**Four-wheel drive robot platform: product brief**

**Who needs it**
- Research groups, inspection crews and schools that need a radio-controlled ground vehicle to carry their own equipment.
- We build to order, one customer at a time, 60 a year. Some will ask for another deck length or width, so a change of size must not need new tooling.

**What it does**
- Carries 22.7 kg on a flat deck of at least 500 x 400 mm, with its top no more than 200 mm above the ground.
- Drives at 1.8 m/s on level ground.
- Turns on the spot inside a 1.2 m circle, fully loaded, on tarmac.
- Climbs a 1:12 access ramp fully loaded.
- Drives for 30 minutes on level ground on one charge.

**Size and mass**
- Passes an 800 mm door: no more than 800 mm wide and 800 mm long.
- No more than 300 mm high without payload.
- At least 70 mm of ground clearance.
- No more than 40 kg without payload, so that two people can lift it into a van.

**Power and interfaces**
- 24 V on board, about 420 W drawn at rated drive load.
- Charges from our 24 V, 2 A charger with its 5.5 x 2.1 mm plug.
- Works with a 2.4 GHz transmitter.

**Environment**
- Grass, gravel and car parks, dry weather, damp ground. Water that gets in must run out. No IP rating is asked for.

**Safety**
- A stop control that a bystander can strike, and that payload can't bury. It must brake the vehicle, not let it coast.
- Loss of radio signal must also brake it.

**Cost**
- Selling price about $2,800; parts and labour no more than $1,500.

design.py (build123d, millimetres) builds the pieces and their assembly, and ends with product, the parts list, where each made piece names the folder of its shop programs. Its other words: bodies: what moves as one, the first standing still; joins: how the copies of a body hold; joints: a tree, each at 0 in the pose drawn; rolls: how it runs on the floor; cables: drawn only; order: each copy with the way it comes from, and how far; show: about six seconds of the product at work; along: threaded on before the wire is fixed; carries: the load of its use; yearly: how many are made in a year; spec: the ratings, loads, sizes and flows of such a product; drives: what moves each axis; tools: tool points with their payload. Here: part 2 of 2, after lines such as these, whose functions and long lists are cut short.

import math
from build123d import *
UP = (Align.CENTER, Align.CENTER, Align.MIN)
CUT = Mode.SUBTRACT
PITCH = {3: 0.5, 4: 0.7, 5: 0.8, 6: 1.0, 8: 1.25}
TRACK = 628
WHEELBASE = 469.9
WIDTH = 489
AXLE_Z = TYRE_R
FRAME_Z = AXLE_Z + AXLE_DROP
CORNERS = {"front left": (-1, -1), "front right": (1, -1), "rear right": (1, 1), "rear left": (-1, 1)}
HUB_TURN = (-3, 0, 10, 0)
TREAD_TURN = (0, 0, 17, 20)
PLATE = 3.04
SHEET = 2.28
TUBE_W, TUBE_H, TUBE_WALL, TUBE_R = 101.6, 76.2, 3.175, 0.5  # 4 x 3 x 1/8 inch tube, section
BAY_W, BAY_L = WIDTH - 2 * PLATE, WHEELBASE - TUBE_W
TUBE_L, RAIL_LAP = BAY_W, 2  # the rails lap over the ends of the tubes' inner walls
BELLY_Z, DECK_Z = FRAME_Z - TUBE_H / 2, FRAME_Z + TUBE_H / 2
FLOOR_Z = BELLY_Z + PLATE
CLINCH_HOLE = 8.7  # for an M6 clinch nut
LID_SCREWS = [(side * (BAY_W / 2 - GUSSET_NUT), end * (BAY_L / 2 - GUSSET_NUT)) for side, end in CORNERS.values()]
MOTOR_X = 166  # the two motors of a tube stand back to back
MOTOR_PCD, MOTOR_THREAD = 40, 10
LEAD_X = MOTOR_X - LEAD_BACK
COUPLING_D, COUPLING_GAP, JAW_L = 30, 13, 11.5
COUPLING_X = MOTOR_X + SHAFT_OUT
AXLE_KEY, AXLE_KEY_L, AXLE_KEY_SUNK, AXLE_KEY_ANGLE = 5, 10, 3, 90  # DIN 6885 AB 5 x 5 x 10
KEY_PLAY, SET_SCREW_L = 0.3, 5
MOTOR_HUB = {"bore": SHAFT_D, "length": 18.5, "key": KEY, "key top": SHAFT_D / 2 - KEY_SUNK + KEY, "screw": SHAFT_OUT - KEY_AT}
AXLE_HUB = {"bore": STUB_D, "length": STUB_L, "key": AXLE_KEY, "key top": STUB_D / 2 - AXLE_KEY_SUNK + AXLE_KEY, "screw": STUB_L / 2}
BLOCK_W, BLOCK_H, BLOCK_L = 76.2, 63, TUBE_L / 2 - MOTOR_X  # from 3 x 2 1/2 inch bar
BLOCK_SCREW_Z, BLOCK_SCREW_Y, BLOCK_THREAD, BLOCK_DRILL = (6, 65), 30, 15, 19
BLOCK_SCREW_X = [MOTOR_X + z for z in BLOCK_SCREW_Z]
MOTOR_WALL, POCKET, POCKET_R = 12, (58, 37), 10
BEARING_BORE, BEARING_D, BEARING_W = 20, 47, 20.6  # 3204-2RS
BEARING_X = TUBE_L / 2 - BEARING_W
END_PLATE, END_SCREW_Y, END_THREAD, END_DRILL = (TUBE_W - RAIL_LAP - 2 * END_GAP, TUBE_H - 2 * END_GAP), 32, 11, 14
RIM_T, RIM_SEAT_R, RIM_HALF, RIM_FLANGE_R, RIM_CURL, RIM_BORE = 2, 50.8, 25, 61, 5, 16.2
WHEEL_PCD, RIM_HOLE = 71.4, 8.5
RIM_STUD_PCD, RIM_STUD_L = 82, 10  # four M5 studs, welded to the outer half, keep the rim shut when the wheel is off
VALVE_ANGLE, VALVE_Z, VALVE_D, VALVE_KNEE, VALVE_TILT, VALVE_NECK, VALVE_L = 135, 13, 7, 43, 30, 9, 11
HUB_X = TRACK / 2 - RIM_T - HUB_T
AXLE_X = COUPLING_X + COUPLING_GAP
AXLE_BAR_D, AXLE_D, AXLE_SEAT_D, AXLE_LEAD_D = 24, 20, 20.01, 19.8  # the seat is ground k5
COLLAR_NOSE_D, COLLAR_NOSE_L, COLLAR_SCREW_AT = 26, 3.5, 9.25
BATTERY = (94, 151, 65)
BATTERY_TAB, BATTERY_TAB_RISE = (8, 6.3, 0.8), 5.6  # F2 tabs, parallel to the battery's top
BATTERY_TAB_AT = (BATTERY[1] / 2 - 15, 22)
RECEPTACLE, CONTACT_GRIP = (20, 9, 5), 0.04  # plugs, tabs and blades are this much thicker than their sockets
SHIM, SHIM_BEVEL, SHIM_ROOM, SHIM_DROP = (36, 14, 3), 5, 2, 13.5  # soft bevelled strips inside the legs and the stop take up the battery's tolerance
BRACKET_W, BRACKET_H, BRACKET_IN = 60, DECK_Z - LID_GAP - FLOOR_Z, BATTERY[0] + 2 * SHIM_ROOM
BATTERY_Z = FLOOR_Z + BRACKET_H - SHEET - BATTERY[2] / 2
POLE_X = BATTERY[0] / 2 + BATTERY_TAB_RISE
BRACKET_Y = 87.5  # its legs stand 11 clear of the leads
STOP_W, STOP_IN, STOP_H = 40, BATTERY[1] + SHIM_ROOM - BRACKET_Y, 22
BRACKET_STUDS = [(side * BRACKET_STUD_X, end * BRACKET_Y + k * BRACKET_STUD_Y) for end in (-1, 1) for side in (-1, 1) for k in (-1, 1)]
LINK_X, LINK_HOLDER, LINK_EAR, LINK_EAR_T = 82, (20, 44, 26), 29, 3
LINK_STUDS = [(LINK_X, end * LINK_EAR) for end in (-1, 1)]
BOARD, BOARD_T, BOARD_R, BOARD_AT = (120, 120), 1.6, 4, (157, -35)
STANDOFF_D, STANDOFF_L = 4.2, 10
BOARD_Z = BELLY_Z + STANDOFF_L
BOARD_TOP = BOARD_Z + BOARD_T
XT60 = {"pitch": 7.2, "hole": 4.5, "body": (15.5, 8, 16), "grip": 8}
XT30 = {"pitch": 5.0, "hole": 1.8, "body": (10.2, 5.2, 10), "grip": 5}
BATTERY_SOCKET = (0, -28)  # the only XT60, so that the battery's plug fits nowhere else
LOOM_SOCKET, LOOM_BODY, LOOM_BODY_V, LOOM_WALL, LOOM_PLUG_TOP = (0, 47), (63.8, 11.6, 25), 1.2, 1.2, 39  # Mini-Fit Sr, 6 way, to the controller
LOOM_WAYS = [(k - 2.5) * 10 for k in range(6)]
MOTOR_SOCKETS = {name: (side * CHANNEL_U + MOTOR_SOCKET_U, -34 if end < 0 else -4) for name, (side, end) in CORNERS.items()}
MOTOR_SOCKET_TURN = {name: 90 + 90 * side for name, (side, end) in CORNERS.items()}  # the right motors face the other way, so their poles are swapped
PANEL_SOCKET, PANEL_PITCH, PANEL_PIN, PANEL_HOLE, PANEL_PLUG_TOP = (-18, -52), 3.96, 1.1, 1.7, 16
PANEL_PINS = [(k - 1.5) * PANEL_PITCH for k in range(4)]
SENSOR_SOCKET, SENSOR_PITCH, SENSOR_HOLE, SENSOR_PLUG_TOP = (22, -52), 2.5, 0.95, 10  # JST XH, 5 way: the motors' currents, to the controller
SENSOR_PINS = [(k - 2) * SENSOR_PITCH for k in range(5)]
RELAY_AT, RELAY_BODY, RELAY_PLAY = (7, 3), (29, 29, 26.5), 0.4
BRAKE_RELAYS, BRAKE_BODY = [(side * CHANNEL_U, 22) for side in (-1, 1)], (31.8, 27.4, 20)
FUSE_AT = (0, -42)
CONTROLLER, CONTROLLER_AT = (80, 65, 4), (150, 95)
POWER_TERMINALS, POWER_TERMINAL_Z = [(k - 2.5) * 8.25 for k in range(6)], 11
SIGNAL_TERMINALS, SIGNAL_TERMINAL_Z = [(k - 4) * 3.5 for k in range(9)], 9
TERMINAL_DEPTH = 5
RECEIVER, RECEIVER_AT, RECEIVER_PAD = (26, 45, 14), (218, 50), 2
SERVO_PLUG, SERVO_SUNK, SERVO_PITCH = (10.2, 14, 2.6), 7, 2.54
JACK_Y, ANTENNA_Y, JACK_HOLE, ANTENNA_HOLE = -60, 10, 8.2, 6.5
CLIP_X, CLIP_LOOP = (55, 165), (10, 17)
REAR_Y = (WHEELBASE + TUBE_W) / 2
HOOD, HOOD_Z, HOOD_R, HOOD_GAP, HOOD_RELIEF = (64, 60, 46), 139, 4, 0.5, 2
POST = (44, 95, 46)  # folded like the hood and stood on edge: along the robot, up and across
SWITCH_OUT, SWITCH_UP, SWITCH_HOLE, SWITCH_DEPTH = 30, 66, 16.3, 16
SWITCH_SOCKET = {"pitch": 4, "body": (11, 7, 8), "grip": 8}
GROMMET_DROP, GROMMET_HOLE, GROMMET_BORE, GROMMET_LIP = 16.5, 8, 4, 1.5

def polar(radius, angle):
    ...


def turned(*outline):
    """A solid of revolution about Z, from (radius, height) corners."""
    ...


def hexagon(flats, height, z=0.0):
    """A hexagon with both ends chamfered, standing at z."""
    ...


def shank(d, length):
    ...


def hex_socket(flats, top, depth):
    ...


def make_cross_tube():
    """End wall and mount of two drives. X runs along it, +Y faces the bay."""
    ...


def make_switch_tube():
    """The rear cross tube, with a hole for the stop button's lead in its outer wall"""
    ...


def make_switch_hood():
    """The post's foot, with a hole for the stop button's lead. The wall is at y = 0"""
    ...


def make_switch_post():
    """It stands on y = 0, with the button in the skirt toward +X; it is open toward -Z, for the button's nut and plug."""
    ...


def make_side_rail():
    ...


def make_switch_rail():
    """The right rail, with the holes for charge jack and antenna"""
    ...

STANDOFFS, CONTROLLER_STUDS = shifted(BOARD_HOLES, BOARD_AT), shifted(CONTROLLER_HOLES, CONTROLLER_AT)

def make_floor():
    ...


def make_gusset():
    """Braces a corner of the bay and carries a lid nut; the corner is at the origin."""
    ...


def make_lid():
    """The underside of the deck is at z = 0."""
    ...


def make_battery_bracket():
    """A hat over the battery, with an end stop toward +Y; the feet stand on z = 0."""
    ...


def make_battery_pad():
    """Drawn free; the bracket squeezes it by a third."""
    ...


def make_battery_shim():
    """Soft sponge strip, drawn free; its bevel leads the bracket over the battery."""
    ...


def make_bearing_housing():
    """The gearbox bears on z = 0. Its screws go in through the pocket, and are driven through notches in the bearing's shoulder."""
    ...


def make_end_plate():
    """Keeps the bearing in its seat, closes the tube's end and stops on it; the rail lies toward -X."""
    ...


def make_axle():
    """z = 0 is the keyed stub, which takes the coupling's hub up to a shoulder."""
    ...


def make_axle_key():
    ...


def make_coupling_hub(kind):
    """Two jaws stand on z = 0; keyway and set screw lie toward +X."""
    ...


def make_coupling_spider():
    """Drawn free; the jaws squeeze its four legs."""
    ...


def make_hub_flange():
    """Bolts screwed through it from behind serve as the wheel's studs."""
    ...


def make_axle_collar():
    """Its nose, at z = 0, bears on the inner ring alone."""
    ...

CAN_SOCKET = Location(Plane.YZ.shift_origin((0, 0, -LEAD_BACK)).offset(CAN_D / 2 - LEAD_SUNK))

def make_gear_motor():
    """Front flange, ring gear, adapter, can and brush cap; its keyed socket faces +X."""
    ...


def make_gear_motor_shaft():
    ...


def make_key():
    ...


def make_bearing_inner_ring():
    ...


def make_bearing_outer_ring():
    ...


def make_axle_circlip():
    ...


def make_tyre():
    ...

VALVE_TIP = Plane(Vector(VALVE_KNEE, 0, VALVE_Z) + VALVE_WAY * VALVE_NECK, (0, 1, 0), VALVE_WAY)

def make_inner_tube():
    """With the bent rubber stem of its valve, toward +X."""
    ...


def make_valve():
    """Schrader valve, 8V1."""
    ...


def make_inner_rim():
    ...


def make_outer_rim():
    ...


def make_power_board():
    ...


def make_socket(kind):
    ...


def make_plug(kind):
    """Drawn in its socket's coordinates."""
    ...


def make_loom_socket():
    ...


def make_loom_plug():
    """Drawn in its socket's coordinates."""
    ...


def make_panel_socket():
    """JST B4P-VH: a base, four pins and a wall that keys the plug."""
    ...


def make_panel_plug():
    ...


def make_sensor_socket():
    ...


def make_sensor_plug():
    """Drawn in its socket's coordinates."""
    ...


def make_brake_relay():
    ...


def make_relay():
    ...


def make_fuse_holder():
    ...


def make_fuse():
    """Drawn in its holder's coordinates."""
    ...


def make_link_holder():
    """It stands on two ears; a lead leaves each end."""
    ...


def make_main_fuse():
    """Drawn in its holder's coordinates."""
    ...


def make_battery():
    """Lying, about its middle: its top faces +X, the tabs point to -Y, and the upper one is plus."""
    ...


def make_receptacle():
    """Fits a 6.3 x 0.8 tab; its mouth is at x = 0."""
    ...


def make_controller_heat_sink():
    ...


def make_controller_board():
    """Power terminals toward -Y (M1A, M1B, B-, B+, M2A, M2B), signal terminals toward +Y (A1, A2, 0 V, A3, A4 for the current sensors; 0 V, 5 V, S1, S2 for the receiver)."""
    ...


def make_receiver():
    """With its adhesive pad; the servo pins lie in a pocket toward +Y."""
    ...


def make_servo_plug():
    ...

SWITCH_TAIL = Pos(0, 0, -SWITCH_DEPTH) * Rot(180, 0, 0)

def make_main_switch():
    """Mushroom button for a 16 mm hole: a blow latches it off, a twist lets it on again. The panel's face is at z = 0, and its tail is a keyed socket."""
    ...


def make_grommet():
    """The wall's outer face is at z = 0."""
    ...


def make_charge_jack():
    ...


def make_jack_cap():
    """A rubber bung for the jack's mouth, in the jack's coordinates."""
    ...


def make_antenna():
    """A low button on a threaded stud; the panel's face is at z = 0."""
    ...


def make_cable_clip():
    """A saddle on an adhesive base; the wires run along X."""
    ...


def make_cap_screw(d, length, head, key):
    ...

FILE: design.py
def make_button_screw(d, length, head, height, key, flange=0):
    stem, socket = shank(d, length), hex_socket(key, height, 0.6 * height)
    with BuildPart() as screw:
        with BuildSketch(Plane.XZ):
            with BuildLine():
                Polyline((0.4 * head / 2 + 0.4, height), (0, height), (0, 0), (head / 2, 0), (head / 2, 0.15 * height))
                RadiusArc((head / 2, 0.15 * height), (0.4 * head / 2 + 0.4, height), -0.45 * head)
            make_face()
        revolve(axis=Axis.Z)
        if flange:
            Cylinder(flange / 2, 1.2, align=UP)
        add(stem)
        add(socket, mode=CUT)
    return screw.part


def make_set_screw(d, length):
    stem, socket = shank(d, length), hex_socket(d / 2, 0, 0.39 * d)
    with BuildPart() as screw:
        add(stem)
        add(socket, mode=CUT)
    return screw.part


def make_wheel_bolt():
    head, stem = hexagon(13, 5.3), shank(8, 25)
    with BuildPart() as bolt:
        add([head, stem])
    return bolt.part


def make_nut(d, flats, height, overall=0):
    """With overall, a nylon-insert nut of that height."""
    body = hexagon(flats, height)
    with BuildPart() as nut:
        add(body)
        if overall:
            with Locations((0, 0, height)):
                Cone(0.47 * flats, 0.4 * flats, overall - height, align=UP)
        Hole(d / 2)
    return nut.part


def make_flange_nut():
    """DIN 6926 M5."""
    body = make_nut(5, 8, 5.5, 7.1)
    with BuildPart() as nut:
        add(body)
        Cylinder(11.8 / 2, 1, align=UP)
        Hole(5 / 2)
    return nut.part


def make_ring(bore, outside, height):
    with BuildPart() as ring:
        Cylinder(outside / 2, height, align=UP)
        Hole(bore / 2)
    return ring.part


def make_clinch_nut():
    return turned((3, -0.9), (CLINCH_HOLE / 2, -0.9), (CLINCH_HOLE / 2, 0), (5.5, 0), (5.5, 4), (3, 4))


def make_stud(d, length):
    with BuildPart() as stud:
        Cylinder(d / 2, length, align=UP)
        chamfer(stud.edges().sort_by(Axis.Z)[-1], 0.12 * d)
    return stud.part


# Places


def facing(side, x, y, z=FRAME_Z):
    """With Z outward on that side and Y up."""
    return Location(Plane((side * x, y, z), (0, side, 0), (side, 0, 0)))


def on_axles(x):
    return [facing(side, x, end * WHEELBASE / 2, AXLE_Z) for side, end in CORNERS.values()]


def on_hubs(x, *places):
    """On each axle, turned with its hub."""
    return [axle * Rot(0, 0, turn) * place for axle, turn in zip(on_axles(x), HUB_TURN) for place in places or [Location()]]


def radial(radius, angle):
    return Rot(0, 0, angle) * Pos(radius, 0, 0) * Rot(0, 90, 0)


def on_tube_wall(x, end):
    """On a cross tube's inner wall, with Z toward the bay."""
    return Location(Plane((x, end * BAY_L / 2, AXLE_Z), (1, 0, 0), (0, -end, 0)))


def on_board(at, turn=0):
    return Location((BOARD_AT[0] + at[0], BOARD_AT[1] + at[1], BOARD_TOP), (0, 0, turn))


FLIP = Rot(180, 0, 0)
BOLT_CIRCLE = [Pos(*polar(WHEEL_PCD / 2, angle)) for angle in range(0, 360, 90)]
MOTOR_CIRCLE = [polar(MOTOR_PCD / 2, angle) for angle in range(45, 360, 90)]
RIM_CIRCLE = [polar(RIM_STUD_PCD / 2, angle) for angle in range(45, 360, 90)]
MOTORS = [place * Rot(0, 0, 90 + 90 * side * end) for place, (side, end) in zip(on_axles(MOTOR_X), CORNERS.values())]
END_PLATES = [place * (Location() if side == end else Pos(0, 0, PLATE) * Rot(0, 180, 0)) for place, (side, end) in zip(on_axles(TUBE_L / 2), CORNERS.values())]
TYRES = [Location(Plane((side * TRACK / 2, end * WHEELBASE / 2, AXLE_Z), (0, -1, 0), (-1, 0, 0))) * Rot(0, 0, turn) for (side, end), turn in zip(CORNERS.values(), TREAD_TURN)]
BRACKETS = [Location((0, end * BRACKET_Y, FLOOR_Z), (0, 0, 90 - 90 * end)) for end in (-1, 1)]
SHIMS = [Location(Plane((x, y, BRACKET_H - SHIM_DROP), (-y, x, 0), (-x, -y, 0))) for x, y in ((-BRACKET_IN / 2, 0), (BRACKET_IN / 2, 0), (0, STOP_IN))]
SWITCH = Location(Plane((0, REAR_Y + SWITCH_OUT + POST[0] / 2, HOOD_Z + SWITCH_UP), (1, 0, 0), (0, 1, 0)))
AXLE_HUB_PLACE = Pos(0, 0, COUPLING_GAP) * Rot(0, 0, AXLE_KEY_ANGLE) * FLIP
HUB_SCREWS = [place * Pos(0, 0, -kind["screw"]) * radial(kind["key top"] + SET_SCREW_L, 0) for place, kind in ((Location(), MOTOR_HUB), (AXLE_HUB_PLACE, AXLE_HUB))]
BATTERY_POLES = [(end * (BATTERY[1] / 2 - BATTERY_TAB_AT[0]), BATTERY_Z + way * BATTERY_TAB_AT[1]) for way in (-1, 1) for end in (-1, 1)]

if __name__ == "__main__":
    gusset, bracket, pad, shim = make_gusset(), make_battery_bracket(), make_battery_pad(), make_battery_shim()
    housing, end_plate, axle, hub, collar = make_bearing_housing(), make_end_plate(), make_axle(), make_hub_flange(), make_axle_collar()
    gear_motor, motor_shaft, key = make_gear_motor(), make_gear_motor_shaft(), make_key()
    inner_ring, outer_ring = make_bearing_inner_ring(), make_bearing_outer_ring()
    axle_clip, axle_key = make_axle_circlip(), make_axle_key()
    motor_hub, axle_hub, spider = make_coupling_hub(MOTOR_HUB), make_coupling_hub(AXLE_HUB), make_coupling_spider()
    tyre, inner_tube, valve, inner_rim, outer_rim = make_tyre(), make_inner_tube(), make_valve(), make_inner_rim(), make_outer_rim()
    motor_socket, motor_plug, brake_relay = make_socket(XT30), make_plug(XT30), make_brake_relay()
    battery, receptacle, cable_clip = make_battery(), make_receptacle(), make_cable_clip()
    motor_screw, board_screw = make_cap_screw(5, 20, 8.5, 4), make_cap_screw(3, 8, 5.5, 2.5)
    block_screw, end_screw, lid_screw = make_button_screw(6, 16, 10.5, 3.3, 4), make_button_screw(5, 12, 9.5, 2.75, 3), make_button_screw(6, 10, 10.5, 3.3, 4, flange=13.6)
    axle_screw, collar_screw = make_set_screw(4, SET_SCREW_L), make_set_screw(6, 6)
    wheel_bolt, wheel_washer, wheel_nut, rim_nut = make_wheel_bolt(), make_ring(8.4, 16, 1.6), make_nut(8, 13, 6.8, 9.2), make_nut(5, 8, 4.7, 6.2)
    bracket_stud, bracket_nut, controller_stud, controller_nut = make_stud(5, 15), make_flange_nut(), make_stud(3, 12), make_nut(3, 5.5, 2.4, 4)
    clinch_nut, standoff, grommet = make_clinch_nut(), make_ring(3, STANDOFF_D, STANDOFF_L), make_grommet()

    assembly = Compound(children=[
        Location((0, -WHEELBASE / 2, FRAME_Z)) * make_cross_tube(),  # Cross tube-1
        Location((0, WHEELBASE / 2, FRAME_Z), (0, 0, 180)) * make_switch_tube(),  # Switch tube-1
        Location((0, REAR_Y, HOOD_Z)) * make_switch_hood(),  # Switch hood-1
        facing(1, POST[2] / 2, REAR_Y + SWITCH_OUT, HOOD_Z) * make_switch_post(),  # Switch post-1
        facing(-1, BAY_W / 2, 0) * make_side_rail(),  # Side rail-1
        facing(1, BAY_W / 2, 0) * make_switch_rail(),  # Switch rail-1
        Location((0, 0, BELLY_Z)) * make_floor(),  # Floor-1
        *[Location((side * BAY_W / 2, end * BAY_L / 2, DECK_Z - PLATE), (0, 0, 90 * k)) * gusset for k, (side, end) in enumerate(CORNERS.values())],  # Gusset
        *[Pos(x, y, DECK_Z - PLATE) * FLIP * clinch_nut for x, y in LID_SCREWS],  # Lid nut
        Location((0, 0, DECK_Z)) * make_lid(),  # Lid-1
        *[Pos(x, y, DECK_Z + SHEET) * lid_screw for x, y in LID_SCREWS],  # Lid screw
        *[place * gear_motor for place in MOTORS],  # Gear motor
        *[place * motor_shaft for place in on_hubs(MOTOR_X)],  # Gear motor shaft
        *[place * key for place in on_hubs(MOTOR_X)],  # Key
        *[place * Pos(*at) * motor_screw for place in on_axles(MOTOR_X + MOTOR_WALL) for at in MOTOR_CIRCLE],  # Motor screw
        *[place * housing for place in on_axles(MOTOR_X)],  # Bearing housing
        *[place * end_plate for place in END_PLATES],  # End plate
        *[place * Pos(way * END_SCREW_Y, 0) * end_screw for place in on_axles(WIDTH / 2) for way in (-1, 1)],  # End screw
        *[place * outer_ring for place in on_axles(BEARING_X)],  # Bearing outer ring
        *[place * inner_ring for place in on_axles(BEARING_X)],  # Bearing inner ring
        *[place * axle_clip for place in on_hubs(BEARING_X)],  # Axle circlip
        *[Pos(side * x, end * WHEELBASE / 2 + way * BLOCK_SCREW_Y, BELLY_Z) * FLIP * block_screw for side, end in CORNERS.values() for x in BLOCK_SCREW_X for way in (-1, 1)],  # Block screw
        *[place * axle for place in on_hubs(AXLE_X, Rot(0, 0, AXLE_KEY_ANGLE))],  # Axle
        *[place * axle_key for place in on_hubs(AXLE_X, Rot(0, 0, AXLE_KEY_ANGLE))],  # Axle key
        *[place * motor_hub for place in on_hubs(COUPLING_X)],  # Motor coupling hub
        *[place * spider for place in on_hubs(COUPLING_X + COUPLING_GAP / 2)],  # Coupling spider
        *[place * axle_hub for place in on_hubs(COUPLING_X, AXLE_HUB_PLACE)],  # Axle coupling hub
        *[place * axle_screw for place in on_hubs(COUPLING_X, *HUB_SCREWS)],  # Axle set screw
        *[place * collar for place in on_hubs(BEARING_X + BEARING_W)],  # Axle collar
        *[place * collar_screw for place in on_hubs(BEARING_X + BEARING_W + COLLAR_SCREW_AT, radial(AXLE_D / 2 + 6, 0))],  # Collar set screw
        *[place * hub for place in on_hubs(HUB_X)],  # Hub flange
        *[place * FLIP * wheel_bolt for place in on_hubs(HUB_X, *BOLT_CIRCLE)],  # Wheel bolt
        *[place * FLIP * inner_rim for place in on_hubs(TRACK / 2)],  # Inner rim
        *[place * outer_rim for place in on_hubs(TRACK / 2)],  # Outer rim
        *[place * FLIP * rim_nut for place in on_hubs(TRACK / 2 - RIM_T, *[Pos(*at) for at in RIM_CIRCLE])],  # Rim nut
        *[place * tyre for place in TYRES],  # Tyre
        *[place * inner_tube for place in on_hubs(TRACK / 2, Rot(0, 0, VALVE_ANGLE))],  # Inner tube
        *[place * valve for place in on_hubs(TRACK / 2, Rot(0, 0, VALVE_ANGLE) * Location(VALVE_TIP))],  # Valve
        *[place * wheel_washer for place in on_hubs(TRACK / 2 + RIM_T, *BOLT_CIRCLE)],  # Wheel washer
        *[place * wheel_nut for place in on_hubs(TRACK / 2 + RIM_T + 1.6, *BOLT_CIRCLE)],  # Wheel nut
        *[Pos(0, end * BRACKET_Y, FLOOR_Z) * pad for end in (-1, 1)],  # Battery pad
        *[Location((0, end * BATTERY[1] / 2, BATTERY_Z), (90 + 90 * end, 0, 0)) * battery for end in (-1, 1)],  # Battery
        *[place * bracket for place in BRACKETS],  # Battery bracket
        *[place * inside * shim for place in BRACKETS for inside in SHIMS],  # Battery shim
        *[Pos(x, y, BELLY_Z) * bracket_stud for x, y in BRACKET_STUDS + LINK_STUDS],  # Bracket stud
        *[Pos(x, y, FLOOR_Z + foot) * bracket_nut for studs, foot in ((BRACKET_STUDS, SHEET), (LINK_STUDS, LINK_EAR_T)) for x, y in studs],  # Bracket nut
        Location((LINK_X, 0, FLOOR_Z)) * make_link_holder(),  # Link fuse holder-1
        Location((LINK_X, 0, FLOOR_Z)) * make_main_fuse(),  # Main fuse-1
        *[Location(Plane((POLE_X, y, z), (0, y, 0), (1, 0, 0))) * receptacle for y, z in BATTERY_POLES],  # Battery receptacle
        *[Pos(x, y, BELLY_Z) * standoff for x, y in STANDOFFS],  # Standoff
        Location((*BOARD_AT, BOARD_Z)) * make_power_board(),  # Power board-1
        *[Pos(x, y, BOARD_TOP) * board_screw for x, y in STANDOFFS],  # Board screw
        on_board(BATTERY_SOCKET) * make_socket(XT60),  # Power socket-1
        on_board(BATTERY_SOCKET) * make_plug(XT60),  # Power plug-1
        on_board(LOOM_SOCKET) * make_loom_socket(),  # Controller socket-1
        on_board(LOOM_SOCKET) * make_loom_plug(),  # Controller plug-1
        *[on_board(at, MOTOR_SOCKET_TURN[name]) * motor_socket for name, at in MOTOR_SOCKETS.items()],  # Motor socket
        *[place * motor_plug for place in [on_board(at, MOTOR_SOCKET_TURN[name]) for name, at in MOTOR_SOCKETS.items()] + [motor * CAN_SOCKET for motor in MOTORS]],  # Motor plug
        on_board(PANEL_SOCKET) * make_panel_socket(),  # Panel socket-1
        on_board(PANEL_SOCKET) * make_panel_plug(),  # Panel plug-1
        on_board(RELAY_AT) * make_relay(),  # Relay-1
        *[on_board(at) * brake_relay for at in BRAKE_RELAYS],  # Brake relay
        on_board(SENSOR_SOCKET) * make_sensor_socket(),  # Sensor socket-1
        on_board(SENSOR_SOCKET) * make_sensor_plug(),  # Sensor plug-1
        on_board(FUSE_AT) * make_fuse_holder(),  # Fuse holder-1
        on_board(FUSE_AT) * make_fuse(),  # Auxiliary fuse-1
        Location((*CONTROLLER_AT, FLOOR_Z)) * make_controller_heat_sink(),  # Controller heat sink-1
        Location((*CONTROLLER_AT, FLOOR_Z)) * make_controller_board(),  # Controller-1
        *[Pos(x, y, BELLY_Z) * controller_stud for x, y in CONTROLLER_STUDS],  # Controller stud
        *[Pos(x, y, FLOOR_Z + CONTROLLER[2]) * controller_nut for x, y in CONTROLLER_STUDS],  # Controller nut
        Location((*RECEIVER_AT, FLOOR_Z)) * make_receiver(),  # Receiver-1
        Location((RECEIVER_AT[0], RECEIVER_AT[1] + RECEIVER[1] / 2, FLOOR_Z + SIGNAL_TERMINAL_Z)) * make_servo_plug(),  # Servo plug-1
        SWITCH * make_main_switch(),  # Main switch-1
        SWITCH * Pos(0, 0, -PLATE) * FLIP * make_nut(16, 19, 3),  # Switch nut-1
        SWITCH * SWITCH_TAIL * make_plug(SWITCH_SOCKET),  # Switch plug-1
        *[place * grommet for place in (Location((0, REAR_Y, FRAME_Z - GROMMET_DROP), (-90, 0, 0)), Pos(0, REAR_Y + SWITCH_OUT, HOOD_Z))],  # Grommet
        facing(1, WIDTH / 2, JACK_Y) * make_charge_jack(),  # Charge jack-1
        facing(1, WIDTH / 2, JACK_Y) * make_jack_cap(),  # Jack cap-1
        facing(1, BAY_W / 2, JACK_Y) * FLIP * make_nut(8, 13, 4),  # Jack nut-1
        facing(1, WIDTH / 2, ANTENNA_Y) * make_antenna(),  # Antenna-1
        facing(1, BAY_W / 2, ANTENNA_Y) * FLIP * make_nut(6.35, 8, 2),  # Antenna nut-1
        *[on_tube_wall(x, end) * cable_clip for end in (-1, 1) for x in CLIP_X],  # Cable clip
    ])


def wire(d, colour, *corners):
    """A wire on the frame, straight from corner to corner and bent round each at a little over three diameters."""
    corners = [Vector(corner) for corner in corners]
    ways = [(b - a).normalized() for a, b in zip(corners, corners[1:])]
    through = [(corners[0], ways[0])]
    for corner, before, after in zip(corners[1:], ways, ways[1:]):
        back = 3.3 * d * math.tan(math.radians(before.get_angle(after)) / 2)
        through += [(corner - before * back, before), (corner + after * back, after)]
    through.append((corners[-1], ways[-1]))
    return {"d": d, "finish": f"{colour} plastic", "through": [["frame", list(at), list(way)] for at, way in through]}


AWG12, AWG16, AWG20, AWG24, COAX = 3.6, 2.3, 1.7, 1.3, 1.8
POLES = ((-1, "black"), (1, "red"))


def plug_pin(kind, at, pole):
    return BOARD_AT[0] + at[0] + pole * kind["pitch"] / 2, BOARD_AT[1] + at[1], BOARD_TOP + kind["body"][2] + kind["grip"]


def motor_leads():
    """From the plug on the can through the middle window, along the tube's wall through its clips, and back to the board."""
    for (name, (side, end)), motor in zip(CORNERS.items(), MOTORS):
        for pole, colour in POLES:
            start = (motor * CAN_SOCKET * Pos(pole * XT30["pitch"] / 2, 0, XT30["body"][2] + XT30["grip"])).position
            x, y, top = plug_pin(XT30, MOTOR_SOCKETS[name], -side * pole)
            wall_y, z = end * (BAY_L / 2 - 13.5 + 2 * side), AXLE_Z + 1 + (start.Z - AXLE_Z) / 2
            lane = [(x, wall_y, z)] if side < 0 else [(x + 10, wall_y, z), (x + 10, y + end * 20, z)]
            yield wire(AWG16, colour, start, (start.X, wall_y, start.Z), *lane, (x, y, z), (x, y, top))


def battery_leads():
    """The lower poles are linked through the main fuse; the upper ones go to the board."""
    def off(y, z):
        crimp, turn = (y + math.copysign(RECEPTACLE[0] + more, y) for more in (0, 13))
        return [(POLE_X, crimp, z), (POLE_X, turn, z), (LINK_X, turn, z)]

    *link, plus, minus = BATTERY_POLES
    for y, z in link:
        yield wire(AWG12, "red", *off(y, z), (LINK_X, math.copysign(LINK_HOLDER[1] / 2, y), z))
    for (pole, colour), (y, z) in zip(POLES, (minus, plus)):
        pin = plug_pin(XT60, BATTERY_SOCKET, pole)
        yield wire(AWG12, colour, *off(y, z), (pin[0] - 10, pin[1] - 30 * pole, z), (*pin[:2], z), pin)


def controller_leads():
    """Left channel, supply and right channel, from the one keyed plug to the screw terminals."""
    y, z = CONTROLLER_AT[1] - CONTROLLER[1] / 2, FLOOR_Z + POWER_TERMINAL_Z
    for way, u, (_, colour) in zip(LOOM_WAYS, POWER_TERMINALS, 3 * POLES):
        pin = (BOARD_AT[0] + LOOM_SOCKET[0] + way, BOARD_AT[1] + LOOM_SOCKET[1] + LOOM_BODY_V, BOARD_TOP + LOOM_PLUG_TOP)
        x, high = CONTROLLER_AT[0] + u, pin[2] + 14
        yield wire(AWG12, colour, pin, (*pin[:2], high), (x, y - 16, high), (x, y - 16, z), (x, y + TERMINAL_DEPTH, z))


def panel_leads():
    """Charge jack on pins 1 and 2. Stop button on pins 3 and 4: its wires go down the post, hang in a slack loop under the hood, and pass the tube's grommet, the gap between the rear motors and a clip."""
    pins = [(BOARD_AT[0] + PANEL_SOCKET[0] + u, BOARD_AT[1] + PANEL_SOCKET[1], BOARD_TOP + PANEL_PLUG_TOP) for u in PANEL_PINS]
    for (pole, colour), pin in zip(POLES, pins[:2]):
        y, lane, high, back = JACK_Y - 1.5 * pole, WIDTH / 2 - 24 + 1.25 * pole, FRAME_Z + 16 + pole, pin[1] - 20
        yield wire(AWG20, colour, (WIDTH / 2 - 13, y, FRAME_Z), (lane, y, FRAME_Z), (lane, y, high), (lane, back, high), (pin[0], back, high), (*pin[:2], high), pin)
    for way, colour, pin in zip((-1, 1), ("red", "yellow"), pins[2:]):
        start = (SWITCH * SWITCH_TAIL * Pos(way * SWITCH_SOCKET["pitch"] / 2, 0, SWITCH_SOCKET["body"][2] + SWITCH_SOCKET["grip"])).position
        x, wall_y, z, lane = way * GROMMET_BORE / 4, BAY_L / 2 - 6.5 + way, AXLE_Z + 1, BOARD_AT[0] - BOARD[0] / 2 + 1.25 * way
        low, high, across, loop_y, loop_z = FRAME_Z - GROMMET_DROP, z + 8, pin[1] + 13 + 1.25 * way, REAR_Y + 14, FRAME_Z - 30
        down_y, post_y = start.Y - 6.5, REAR_Y + SWITCH_OUT
        yield wire(AWG20, colour, start, (start.X, down_y, start.Z), (start.X, down_y, start.Z - 25), (x, post_y, HOOD_Z + 20), (x, post_y, loop_z), (x, loop_y, loop_z), (x, loop_y, low), (x, wall_y, low), (LEAD_X + 8, wall_y, low),
                   (CLIP_X[0] - 10, wall_y, z), (CLIP_X[0] + 10, wall_y, z), (lane - 12, wall_y, high), (lane, wall_y, high), (lane, across, high), (pin[0], across, high), (*pin[:2], high), pin)


def sensor_leads():
    """From the keyed plug over the right brake relay and the controller, to the first five signal terminals."""
    high, z, edge = FRAME_Z + 6, FLOOR_Z + SIGNAL_TERMINAL_Z, CONTROLLER_AT[1] + CONTROLLER[1] / 2
    for k, (pin, u, colour) in enumerate(zip(SENSOR_PINS, SIGNAL_TERMINALS, ("white", "yellow", "black", "green", "blue"))):
        at, lane, x = (BOARD_AT[0] + SENSOR_SOCKET[0] + pin, BOARD_AT[1] + SENSOR_SOCKET[1]), BOARD_AT[0] + 50 + 2 * k, CONTROLLER_AT[0] + u
        yield wire(AWG24, colour, (*at, BOARD_TOP + SENSOR_PLUG_TOP), (*at, high), (lane, BOARD_AT[1], high), (lane, CONTROLLER_AT[1] - CONTROLLER[1] / 2, high),
                   (x, edge + 20, high), (x, edge + 20, z), (x, edge - TERMINAL_DEPTH, z))


def radio_leads():
    z, edge = FLOOR_Z + SIGNAL_TERMINAL_Z, CONTROLLER_AT[1] + CONTROLLER[1] / 2
    for k, (u, colour) in enumerate(zip(SIGNAL_TERMINALS[-4:], ("black", "red", "white", "yellow"))):
        x, loop = RECEIVER_AT[0] + (1.5 - k) * SERVO_PITCH, edge + 20 - 2 * k
        start = (x, RECEIVER_AT[1] + RECEIVER[1] / 2 + SERVO_PLUG[1] - SERVO_SUNK, z)
        yield wire(AWG24, colour, start, (x, loop, z), (CONTROLLER_AT[0] + u, loop, z), (CONTROLLER_AT[0] + u, edge - TERMINAL_DEPTH, z))
    x = RECEIVER_AT[0] + 3
    yield wire(COAX, "grey", (x, RECEIVER_AT[1] - RECEIVER[1] / 2, z), (x, ANTENNA_Y, z), (x, ANTENNA_Y, FRAME_Z), (WIDTH / 2 - 12, ANTENNA_Y, FRAME_Z))


def copies(piece, count, group=0):
    """The names of the group's copies, where each group has count of them."""
    return [f"{piece}-{group * count + k + 1}" for k in range(count)]


def put(pieces, way, travel):
    return {"put": [pieces] if isinstance(pieces, str) else pieces, "from": list(way), "travel": travel}


def first(*pieces):
    return {"put": list(pieces)}


def lower(pieces, aside):
    """Lowered into the bay beside their places, and pushed home."""
    return {"put": pieces, "path": [list(aside), [0, 0, TUBE_H]]}


ABOVE, BELOW, RIGHT, LEFT = (0, 0, 1), (0, 0, -1), (1, 0, 0), (-1, 0, 0)
WHEEL_PARTS = ("Inner rim", "Outer rim", "Tyre", "Inner tube", "Valve")
TUBES = ("Cross tube-1", "Switch tube-1")
CLINCHED = [*copies("Bracket stud", 10), *copies("Controller stud", 4), *copies("Standoff", len(STANDOFFS))]


def frame_steps():
    steps = [first("Floor-1"), put(CLINCHED, BELOW, 25),
             put("Cross tube-1", (0, -1, 0), 40), put("Switch tube-1", (0, 1, 0), 40), put("Side rail-1", LEFT, 30), put("Switch rail-1", RIGHT, 30), put("Switch hood-1", (0, 1, 0), 30), put("Switch post-1", ABOVE, 30)]
    for n in range(1, 5):
        steps += [{"group": f"corner {n}", "steps": [first(f"Gusset-{n}"), put(f"Lid nut-{n}", BELOW, 15)]}, put(f"@corner {n}", ABOVE, 30)]
    return [*steps, lower(["Grommet-1"], (0, -TUBE_W / 2, 0)), put("Grommet-2", BELOW, 50)]


def drive_steps(k, side):
    """Built on the bench, where the coupling's jaws meet as the bearing is pressed home; slid into its tube up to the end plate, and screwed from below."""
    n, out, inward = k + 1, (side, 0, 0), (-side, 0, 0)
    spoke = lambda angle: [0, side * polar(1, HUB_TURN[k] + angle)[0], polar(1, HUB_TURN[k] + angle)[1]]
    motor_screw, axle_screw = copies("Axle set screw", 2, k)
    axle = [first(f"Axle-{n}"), put(f"Hub flange-{n}", out, 25), put(copies("Wheel bolt", 4, k), inward, 30), put(f"Axle collar-{n}", inward, 90), put(f"Collar set screw-{n}", spoke(0), 12),
            put(f"End plate-{n}", inward, 80), put([f"Bearing outer ring-{n}", f"Bearing inner ring-{n}"], inward, 80), put(f"Axle circlip-{n}", inward, 60),
            put(f"Axle key-{n}", spoke(AXLE_KEY_ANGLE), 25), put(f"Axle coupling hub-{n}", inward, 25), put(axle_screw, spoke(AXLE_KEY_ANGLE), 12)]
    screws = [{"put": [screw], "path": [[side * 22, 0, 0], [0, 0, math.copysign(BLOCK_H / 2, at[1])]]} for screw, at in zip(copies("Motor screw", 4, k), MOTOR_CIRCLE)]
    drive = [first(f"Gear motor-{n}", f"Gear motor shaft-{n}"), put(f"Key-{n}", spoke(0), 25), put(f"Motor coupling hub-{n}", out, 30), put(motor_screw, spoke(0), 12),
             put(f"Coupling spider-{n}", out, 20), put(f"Bearing housing-{n}", out, 50), *screws,
             {"group": f"axle {n}", "steps": axle}, put(f"@axle {n}", out, 80), put(copies("End screw", 2, k), out, 20)]
    return [{"group": f"drive {n}", "steps": drive}, put(f"@drive {n}", out, 250), put(copies("Block screw", 4, k), BELOW, 25)]


def bracket_steps(k):
    """The shims are stuck in first."""
    shims = [put(shim, tuple((BRACKETS[k] * inside).z_axis.direction), 10) for shim, inside in zip(copies("Battery shim", 3, k), SHIMS)]
    return [{"group": f"bracket {k + 1}", "steps": [first(f"Battery bracket-{k + 1}"), *shims]}, put(f"@bracket {k + 1}", ABOVE, 80)]


def wheel_steps(k, side):
    """The wheel is shut by its own nuts and inflated before it goes on. They face the frame, so only a wheel that is off can be opened."""
    out = (side, 0, 0)
    wheel = [first(*[f"{part}-{k + 1}" for part in WHEEL_PARTS]), put(copies("Rim nut", 4, k), (-side, 0, 0), 50)]
    return [{"group": f"wheel {k + 1}", "steps": wheel}, put(f"@wheel {k + 1}", out, 70), put(copies("Wheel washer", 4, k), out, 50), put(copies("Wheel nut", 4, k), out, 50)]


SOLDERED = ["Power socket-1", "Controller socket-1", *copies("Motor socket", 4), "Panel socket-1", "Sensor socket-1", "Relay-1", *copies("Brake relay", 2), "Fuse holder-1"]
ELECTRIC_STEPS = [
    *[lower(pieces, (0, -end * aside, 0)) for k, end in enumerate((-1, 1)) for pieces, aside in ((copies("Motor plug", 2, k + 2), 30), (copies("Cable clip", 2, k), 50))],
    put("Main switch-1", (0, 1, 0), 40), *[{"put": [piece], "path": [[0, -back, 0], [-60, 0, 0]]} for piece, back in (("Switch nut-1", 25), ("Switch plug-1", 6))],
    put(["Charge jack-1", "Antenna-1"], RIGHT, 25), lower(["Jack nut-1", "Antenna nut-1"], (-20, 0, 0)), put("Jack cap-1", RIGHT, 15),
    put(["Controller heat sink-1", "Controller-1"], ABOVE, 80), put(copies("Controller nut", 4), ABOVE, 80),
    {"group": "radio", "steps": [first("Receiver-1"), put("Servo plug-1", (0, 1, 0), 20)]}, put("@radio", ABOVE, 90),
    {"group": "board", "steps": [first("Power board-1"), put(SOLDERED, ABOVE, 20)]}, put("@board", ABOVE, 80), put(copies("Board screw", len(STANDOFFS)), ABOVE, 80),
    put(copies("Battery pad", 2), ABOVE, 80), put("Battery-1", ABOVE, 80), put("Battery-2", ABOVE, 80),
    *[step for k in (0, 1) for step in bracket_steps(k)], put("Link fuse holder-1", ABOVE, 80), put(copies("Bracket nut", 10), ABOVE, 80),
    *[{"put": copies("Battery receptacle", 4)[k::2], "path": [[0, end * (BATTERY_TAB[0] + 1), 0], [12, 0, 0]]} for k, end in enumerate((-1, 1))],
    put(["Power plug-1", "Controller plug-1", *copies("Motor plug", 4), "Panel plug-1", "Sensor plug-1"], ABOVE, 60),
    put(["Auxiliary fuse-1", "Main fuse-1"], ABOVE, 60),
]

JOINS = [
    # TIG fillets round hood and post and inside the bay, ground flush under the lid; the beads are left out
    *[[plate, tube, "weld"] for plate in ("Floor-1", "Side rail-1", "Switch rail-1") for tube in TUBES],
    ["Floor-1", "Side rail-1", "weld"], ["Floor-1", "Switch rail-1", "weld"], ["Switch hood-1", "Switch tube-1", "weld"], ["Switch post-1", "Switch hood-1", "weld"],
    *[[f"Gusset-{k + 1}", wall, "weld"] for k, (side, end) in enumerate(CORNERS.values()) for wall in ("Side rail-1" if side < 0 else "Switch rail-1", TUBES[end > 0])],
    # The valve is vulcanised into its stem
    # Plugs, receptacles and fuses are held by their spring contacts
    *[[f"{a}-{n}", f"{b}-{n}", how] for n in range(1, 5) for a, b, how in (
        ("Hub flange", "Axle", "weld"), ("Valve", "Inner tube", "glue"), ("Lid nut", "Gusset", "press"), ("Bearing outer ring", "Bearing housing", "press"), ("Bearing inner ring", "Axle", "press"),
        ("Axle circlip", "Axle", "snap"), ("Coupling spider", "Motor coupling hub", "press"), ("Motor plug", "Motor socket", "press"))],
    *[[plug, motor, "press"] for plug, motor in zip(copies("Motor plug", 4, 1), copies("Gear motor", 4))],
    *[[part, "Floor-1", "press"] for part in CLINCHED],
    *[[part, "Floor-1", "glue"] for part in (*copies("Battery pad", 2), "Receiver-1")],
    *[[clip, tube, "glue"] for k, tube in enumerate(TUBES) for clip in copies("Cable clip", 2, k)],
    *[[part, "Power board-1", "solder"] for part in SOLDERED],
    *[[shim, f"Battery bracket-{k + 1}", "glue"] for k in (0, 1) for shim in copies("Battery shim", 3, k)],
    *[[part, f"Battery-{k % 2 + 1}", "press"] for k, part in enumerate(copies("Battery receptacle", 4))],
    ["Main fuse-1", "Link fuse holder-1", "press"], ["Auxiliary fuse-1", "Fuse holder-1", "press"], ["Jack cap-1", "Charge jack-1", "press"], ["Servo plug-1", "Receiver-1", "press"],
    *[[f"{name} plug-1", f"{name} socket-1", "press"] for name in ("Power", "Controller", "Panel", "Sensor")], ["Switch plug-1", "Main switch-1", "press"],
]

TURNING = {"Gear motor shaft": 1, "Key": 1, "Motor coupling hub": 1, "Coupling spider": 1, "Axle coupling hub": 1, "Axle key": 1, "Axle": 1, "Axle set screw": 2,
           "Axle circlip": 1, "Bearing inner ring": 1, "Axle collar": 1, "Collar set screw": 1, "Hub flange": 1, "Wheel bolt": 4, "Wheel washer": 4, "Wheel nut": 4, "Rim nut": 4, **dict.fromkeys(WHEEL_PARTS, 1)}
GEAR_MOTOR = "planetary gear motor 52 mm, 24 V 50 W brushed, 26:1, 4.4 N m at 106 rpm, 140 rpm running light, with keyed socket"
BEARING = "double-row angular contact ball bearing 3204-2RS, 20 x 47 x 20.6"
WHEEL = "10 inch pneumatic wheel 4.10/3.50-4, traction lug, with inner tube and studded split rim"
MOTOR_CONTROLLER = "programmable two-channel brushed motor controller 24 V, 2 x 25 A (50 A peak), with current limits, four analogue inputs and 5 V output"
PAYLOAD_KG = 22.7
MOTOR_RPM = 140


def made(folder, material, finish):
    return {"folder": folder, "material": material, "finish": finish}


def bought(name, finish, material, grams, **more):
    return {"bought": name, "finish": finish, "material": material, "grams": grams, **more}


def thread(male, d, pitch, start, end):
    return {"male": male, "d": d, "pitch": pitch, "from": list(start), "to": list(end)}


def coupling_hub(kind, grams):
    screw = thread(False, 4, PITCH[4], (COUPLING_D / 2, 0, -kind["screw"]), (kind["key top"] + KEY_PLAY, 0, -kind["screw"]))
    return bought(f"jaw coupling hub size 14, {COUPLING_D} x {kind['length']}, bore {kind['bore']} H7 with keyway", "blackened steel", "steel", grams, threads=[screw])


product = {
    "name": "Four-wheel drive robot platform",
    "yearly": 60,
    "pieces": {
        "Cross tube": made("cross_tube", "aluminium 6061-T6", "aluminium"),
        "Switch tube": made("switch_tube", "aluminium 6061-T6", "aluminium"),
        "Switch hood": made("switch_hood", "aluminium 5052-H32", "aluminium"),
        "Switch post": made("switch_post", "aluminium 5052-H32", "aluminium"),
        "Side rail": made("side_rail", "aluminium 5052-H32", "aluminium"),
        "Switch rail": made("switch_rail", "aluminium 5052-H32", "aluminium"),
        "Floor": made("floor", "aluminium 5052-H32", "aluminium"),
        "Gusset": made("gusset", "aluminium 5052-H32", "aluminium"),
        "Lid": made("lid", "aluminium 5052-H32", "aluminium"),
        "Battery bracket": made("battery_bracket", "aluminium 5052-H32", "aluminium"),
        "Battery pad": made("battery_pad", "foam", "dark grey foam"),
        "Battery shim": made("battery_shim", "foam", "dark grey foam"),
        "End plate": made("end_plate", "aluminium 5052-H32", "aluminium"),
        "Bearing housing": made("bearing_housing", "aluminium 6061-T6", "aluminium"),
        "Axle": made("axle", "structural steel S355", "blackened steel"),
        "Hub flange": made("hub_flange", "mild steel S235", "blackened steel"),
        "Axle collar": made("axle_collar", "free-cutting steel 11SMnPb30", "zinc steel"),
        "Power board": made("power_board", "FR4", "green plastic"),
        "Gear motor": bought(GEAR_MOTOR, "zinc steel", "steel", 1558, threads=[thread(False, 5, PITCH[5], (*at, 0), (*at, -MOTOR_THREAD)) for at in MOTOR_CIRCLE]),
        "Gear motor shaft": bought(GEAR_MOTOR, "steel", "steel", 42),
        "Key": bought("parallel key DIN 6885 A 4x4x16", "steel", "steel", 2),
        "Axle key": bought("parallel key DIN 6885 AB 5x5x10", "steel", "steel", 2),
        "Motor coupling hub": coupling_hub(MOTOR_HUB, 98),
        "Axle coupling hub": coupling_hub(AXLE_HUB, 60),
        "Coupling spider": bought("jaw coupling spider size 14, 98 Shore A, 12.5 N m (25 N m peak)", "red plastic", "TPU", 4),
        "Bearing outer ring": bought(BEARING, "steel", "steel", 105),
        "Bearing inner ring": bought(BEARING, "steel", "steel", 55),
        "Axle circlip": bought("circlip DIN 471 20x1.2", "blackened steel", "spring steel", 1.3, flexible=True),
        "Tyre": bought(WHEEL, "black rubber", "rubber", 1250),
        "Inner tube": bought(WHEEL, "black rubber", "rubber", 170),
        "Valve": bought(WHEEL, "brass", "brass", 4),
        "Inner rim": bought(WHEEL, "black paint", "steel", 320),
        "Outer rim": bought(WHEEL, "black paint", "steel", 326, threads=[thread(True, 5, PITCH[5], (*at, 0), (*at, -RIM_STUD_L)) for at in RIM_CIRCLE]),
        "Rim nut": {"bought": "ISO7040 M5", "finish": "blackened steel"},
        "Battery": bought("sealed lead-acid battery 12 V 9 Ah, 151 x 65 x 94", "dark grey plastic", "ABS", 2700),
        "Battery receptacle": bought("insulated 6.3 mm crimp receptacle, 12 AWG", "yellow plastic", "PA6", 2),
        "Controller": bought(MOTOR_CONTROLLER, "green plastic", "FR4", 50),
        "Controller heat sink": bought(MOTOR_CONTROLLER, "black paint", "aluminium", 65),
        "Receiver": bought("2.4 GHz radio receiver 5 V 0.2 W, with failsafe and adhesive pad", "black plastic", "ABS", 14),
        "Servo plug": bought("servo lead plug, 4 way", "black plastic", "PA6", 1),
        "Antenna": bought("2.4 GHz button antenna 19 x 9, on a 1/4-36 stud, with coax lead", "black plastic", "ABS", 6, threads=[thread(True, 6.35, 0.706, (0, 0, 0), (0, 0, -7))]),
        "Antenna nut": bought("nut 1/4-36 UNS", "brass", "brass", 0.4, threads=[thread(False, 6.35, 0.706, (0, 0, 0), (0, 0, 2))]),
        "Main switch": bought("latching mushroom stop button 16 mm, IP67, one opening contact 24 V 2 A, with keyed socket", "red plastic", "PA6", 16, threads=[thread(True, 16, 1, (0, 0, 0), (0, 0, -12))]),
        "Switch nut": bought("panel nut M16 x 1", "black plastic", "PA6", 1, threads=[thread(False, 16, 1, (0, 0, 0), (0, 0, 3))]),
        "Switch plug": bought("sealed keyed plug, 2 way, IP67, 3 A", "black plastic", "PA6", 2),
        "Grommet": bought("rubber grommet for an 8 mm hole in 3.2 mm sheet, bore 4", "black rubber", "rubber", 0.4),
        "Charge jack": {"bought": "JACK 5.5x2.1"},
        "Jack nut": {"bought": "ISO4035 M8x1"},
        "Jack cap": bought("rubber dust cap for a 5.5 mm jack", "black rubber", "rubber", 0.5),
        "Relay": bought("maxi power relay for boards, 24 V coil 75 mA, contact 60 A at 28 V DC", "black plastic", "PBT-GF30", 40),
        "Brake relay": bought("L90S changeover relay for boards, 24 V coil 39 mA, contacts 30 A at 28 V DC", "black plastic", "PBT-GF30", 28),
        "Link fuse holder": bought("maxi fuse holder 60 A, with ears and 12 AWG leads", "black plastic", "PA6", 30),
        "Main fuse": bought("maxi blade fuse 40 A 32 V", "orange plastic", "PA6", 6),
        "Fuse holder": bought("ATO fuse holder for boards, 30 A", "black plastic", "PA6", 4),
        "Auxiliary fuse": bought("ATO blade fuse 5 A 32 V", "orange plastic", "PA6", 1.5),
        "Power socket": bought("XT60 board socket 60 A", "yellow plastic", "PA6", 3.5),
        "Power plug": bought("XT60 plug 60 A", "yellow plastic", "PA6", 3.5),
        "Controller socket": bought("Mini-Fit Sr header, 6 way, 50 A a way", "black plastic", "PA6", 25),
        "Controller plug": bought("Mini-Fit Sr plug, 6 way, 50 A a way", "black plastic", "PA6", 22),
        "Motor socket": bought("XT30 board socket 15 A (30 A peak)", "yellow plastic", "PA6", 1),
        "Motor plug": bought("XT30 plug 15 A (30 A peak)", "yellow plastic", "PA6", 1),
        "Panel socket": bought("JST B4P-VH header 10 A", "white plastic", "PA6", 1),
        "Panel plug": bought("JST VHR-4N plug 10 A", "white plastic", "PA6", 2),
        "Sensor socket": bought("JST B5B-XH-A header 3 A", "white plastic", "PA6", 0.6),
        "Sensor plug": bought("JST XHP-5 plug 3 A", "white plastic", "PA6", 0.6),
        "Cable clip": bought("adhesive cable saddle 19 x 19", "white plastic", "PA6", 2),
        "Lid screw": bought("flanged button head screw ISO 7380-2 M6x10, with locking patch", "zinc steel", "steel", 4, threads=[thread(True, 6, PITCH[6], (0, 0, 0), (0, 0, -10))]),
        "Lid nut": {"bought": "CLINCH M6"},
        # Motor, block, end, set and board screws go in with medium thread-locking compound, which is no piece or join here
        "Motor screw": {"bought": "ISO4762 M5x20"},
        "Block screw": {"bought": "ISO7380 M6x16"},
        "End screw": {"bought": "ISO7380 M5x12", "finish": "zinc steel"},
        "Axle set screw": {"bought": "ISO4026 M4x5"},
        "Collar set screw": {"bought": "ISO4026 M6x6"},
        "Wheel bolt": {"bought": "ISO4017 M8x25"},
        "Wheel washer": {"bought": "ISO7089 M8"},
        "Wheel nut": {"bought": "ISO7040 M8"},
        "Bracket stud": {"bought": "STUD M5x15"},
        "Bracket nut": bought("flanged lock nut DIN 6926 M5", "zinc steel", "steel", 2, threads=[thread(False, 5, PITCH[5], (0, 0, 0), (0, 0, 5.5))]),
        "Controller stud": {"bought": "STUD M3x12"},
        "Controller nut": {"bought": "ISO10511 M3"},
        "Standoff": {"bought": "STANDOFF M3x10"},
        "Board screw": {"bought": "ISO4762 M3x8"},
    },
    "bodies": {"frame": ["Floor-1"], **{f"{name} wheel": [copy for piece, count in TURNING.items() for copy in copies(piece, count, k)] for k, name in enumerate(CORNERS)}},
    "joins": JOINS,
    "joints": [{"name": name, "type": "hinge", "on": "frame", "moves": f"{name} wheel", "at": [side * (BEARING_X + BEARING_W / 2), end * WHEELBASE / 2, AXLE_Z], "axis": [1, 0, 0]}
               for name, (side, end) in CORNERS.items()],
    # The speed is that of level running with payload, at 1.5 N m. The rated 4.4 N m comes at 106 rpm and 4.5 A (49 W), for the 15 minutes that the controller allows this current.
    # Without pause the motor gives 2.7 N m. The peak is its stall, which the controller holds to 12 A. A pivot with full payload takes 7.3 N m for its few seconds, and a slower gear motor is the option for more.
    # The one bearing of each axle has two rows, and takes the wheel's whole tilting moment: 42 N m at most, in a loaded turn on two diagonal wheels, or a third of its static rating.
    # It then tilts 0.14 degrees, which with run-out sets the coupling's hubs 0.11 apart; the spider (650 N/mm) puts 75 N on the gearbox's shaft, of the 200 N allowed.
    "drives": [{"joint": name, "by": [f"Gear motor-{k + 1}", f"Gear motor shaft-{k + 1}"], "rated": 4.4, "peak": 13, "speed": 6 * MOTOR_RPM} for k, name in enumerate(CORNERS)],
    "rolls": {"along": [0, -1, 0], "wheels": [[name, f"Tyre-{k + 1}"] for k, name in enumerate(CORNERS)]},
    "tools": [{"on": "Lid-1", "at": [0, 0, DECK_Z + SHEET], "payload_kg": PAYLOAD_KG}],
    "carries": [{"on": ["Lid-1"], "newtons": round(9.81 * PAYLOAD_KG)}],
    # 24 V battery rail: two 12 V 9 Ah blocks in series through the 40 A main fuse, then 12 AWG to the power board.
    # 24 V drive rail: through the 60 A relay, the 50 A plug and 12 AWG to the controller; 18 A at rated torque, 29 A in a loaded pivot, 48 A for the seconds of a stall of all four.
    # 24 V auxiliary rail, fed through its 5 A fuse alone, 20 AWG: the charge jack (2 A), and the stop button, which is the main switch too. It pulls in the two brake relays (39 mA each),
    # charges the controller through 22 ohm (1.1 A), and only then pulls in the relay (75 mA). Opened, it drops all three: the supply is cut, and the motors are taken off the controller and shorted.
    # Left motors: controller channel 1; right motors: channel 2, reversed at their sockets. 25 A a channel (50 A peak) by 12 AWG to the board and through its brake relay (30 A),
    # then by 16 AWG to each motor, whose shunt (5 milliohm) lies in the leg that the relay doesn't open. The shunts' amplifiers (100 mV an ampere; 5 V and 8 mA from the board's regulator, which the stop button feeds through 390 ohm) reach the controller's analogue inputs by the five-way lead, 24 AWG.
    # The controller limits each channel by its hotter motor: 12 A for 5 seconds, 7.2 A for a minute, 4.5 A for 15 minutes, then 3 A (17 W); so 18 A at most can last on the batteries' tabs.
    # A limit lowers the voltage and never opens a motor's circuit, so stick and failsafe go on braking, and nothing starts again by itself.
    # 5 V rail: from the controller, 1 A, by the servo lead to the receiver, which returns the two commands; coax to the antenna.
    # Neutral brakes the motors; the receiver gives it when the signal is lost or the transmitter is switched off, and after power-up the controller waits for it.
    # The robot has no holding brakes, encoders or fans; on its shorted motors it creeps down a 20 degree slope at 0.5 m/s with full payload.
    "cables": [*motor_leads(), *battery_leads(), *controller_leads(), *panel_leads(), *sensor_leads(), *radio_leads()],
    "order": [
        *frame_steps(),
        *[step for k, (side, end) in enumerate(CORNERS.values()) for step in drive_steps(k, side)],
        *ELECTRIC_STEPS,
        *[step for k, (side, end) in enumerate(CORNERS.values()) for step in wheel_steps(k, side)],
        put("Lid-1", ABOVE, 100), put(copies("Lid screw", 4), ABOVE, 25),
    ],
    "show": [
        {"move": {"roll": 900}, "seconds": 2.5},
        {"move": {"roll": -300}, "seconds": 2.5},
        {"move": {"roll": 0}, "seconds": 1},
    ],
    "spec": {"grams": 33000, "size": [721, 724, 254], "volts": 24, "watts": 432},
}
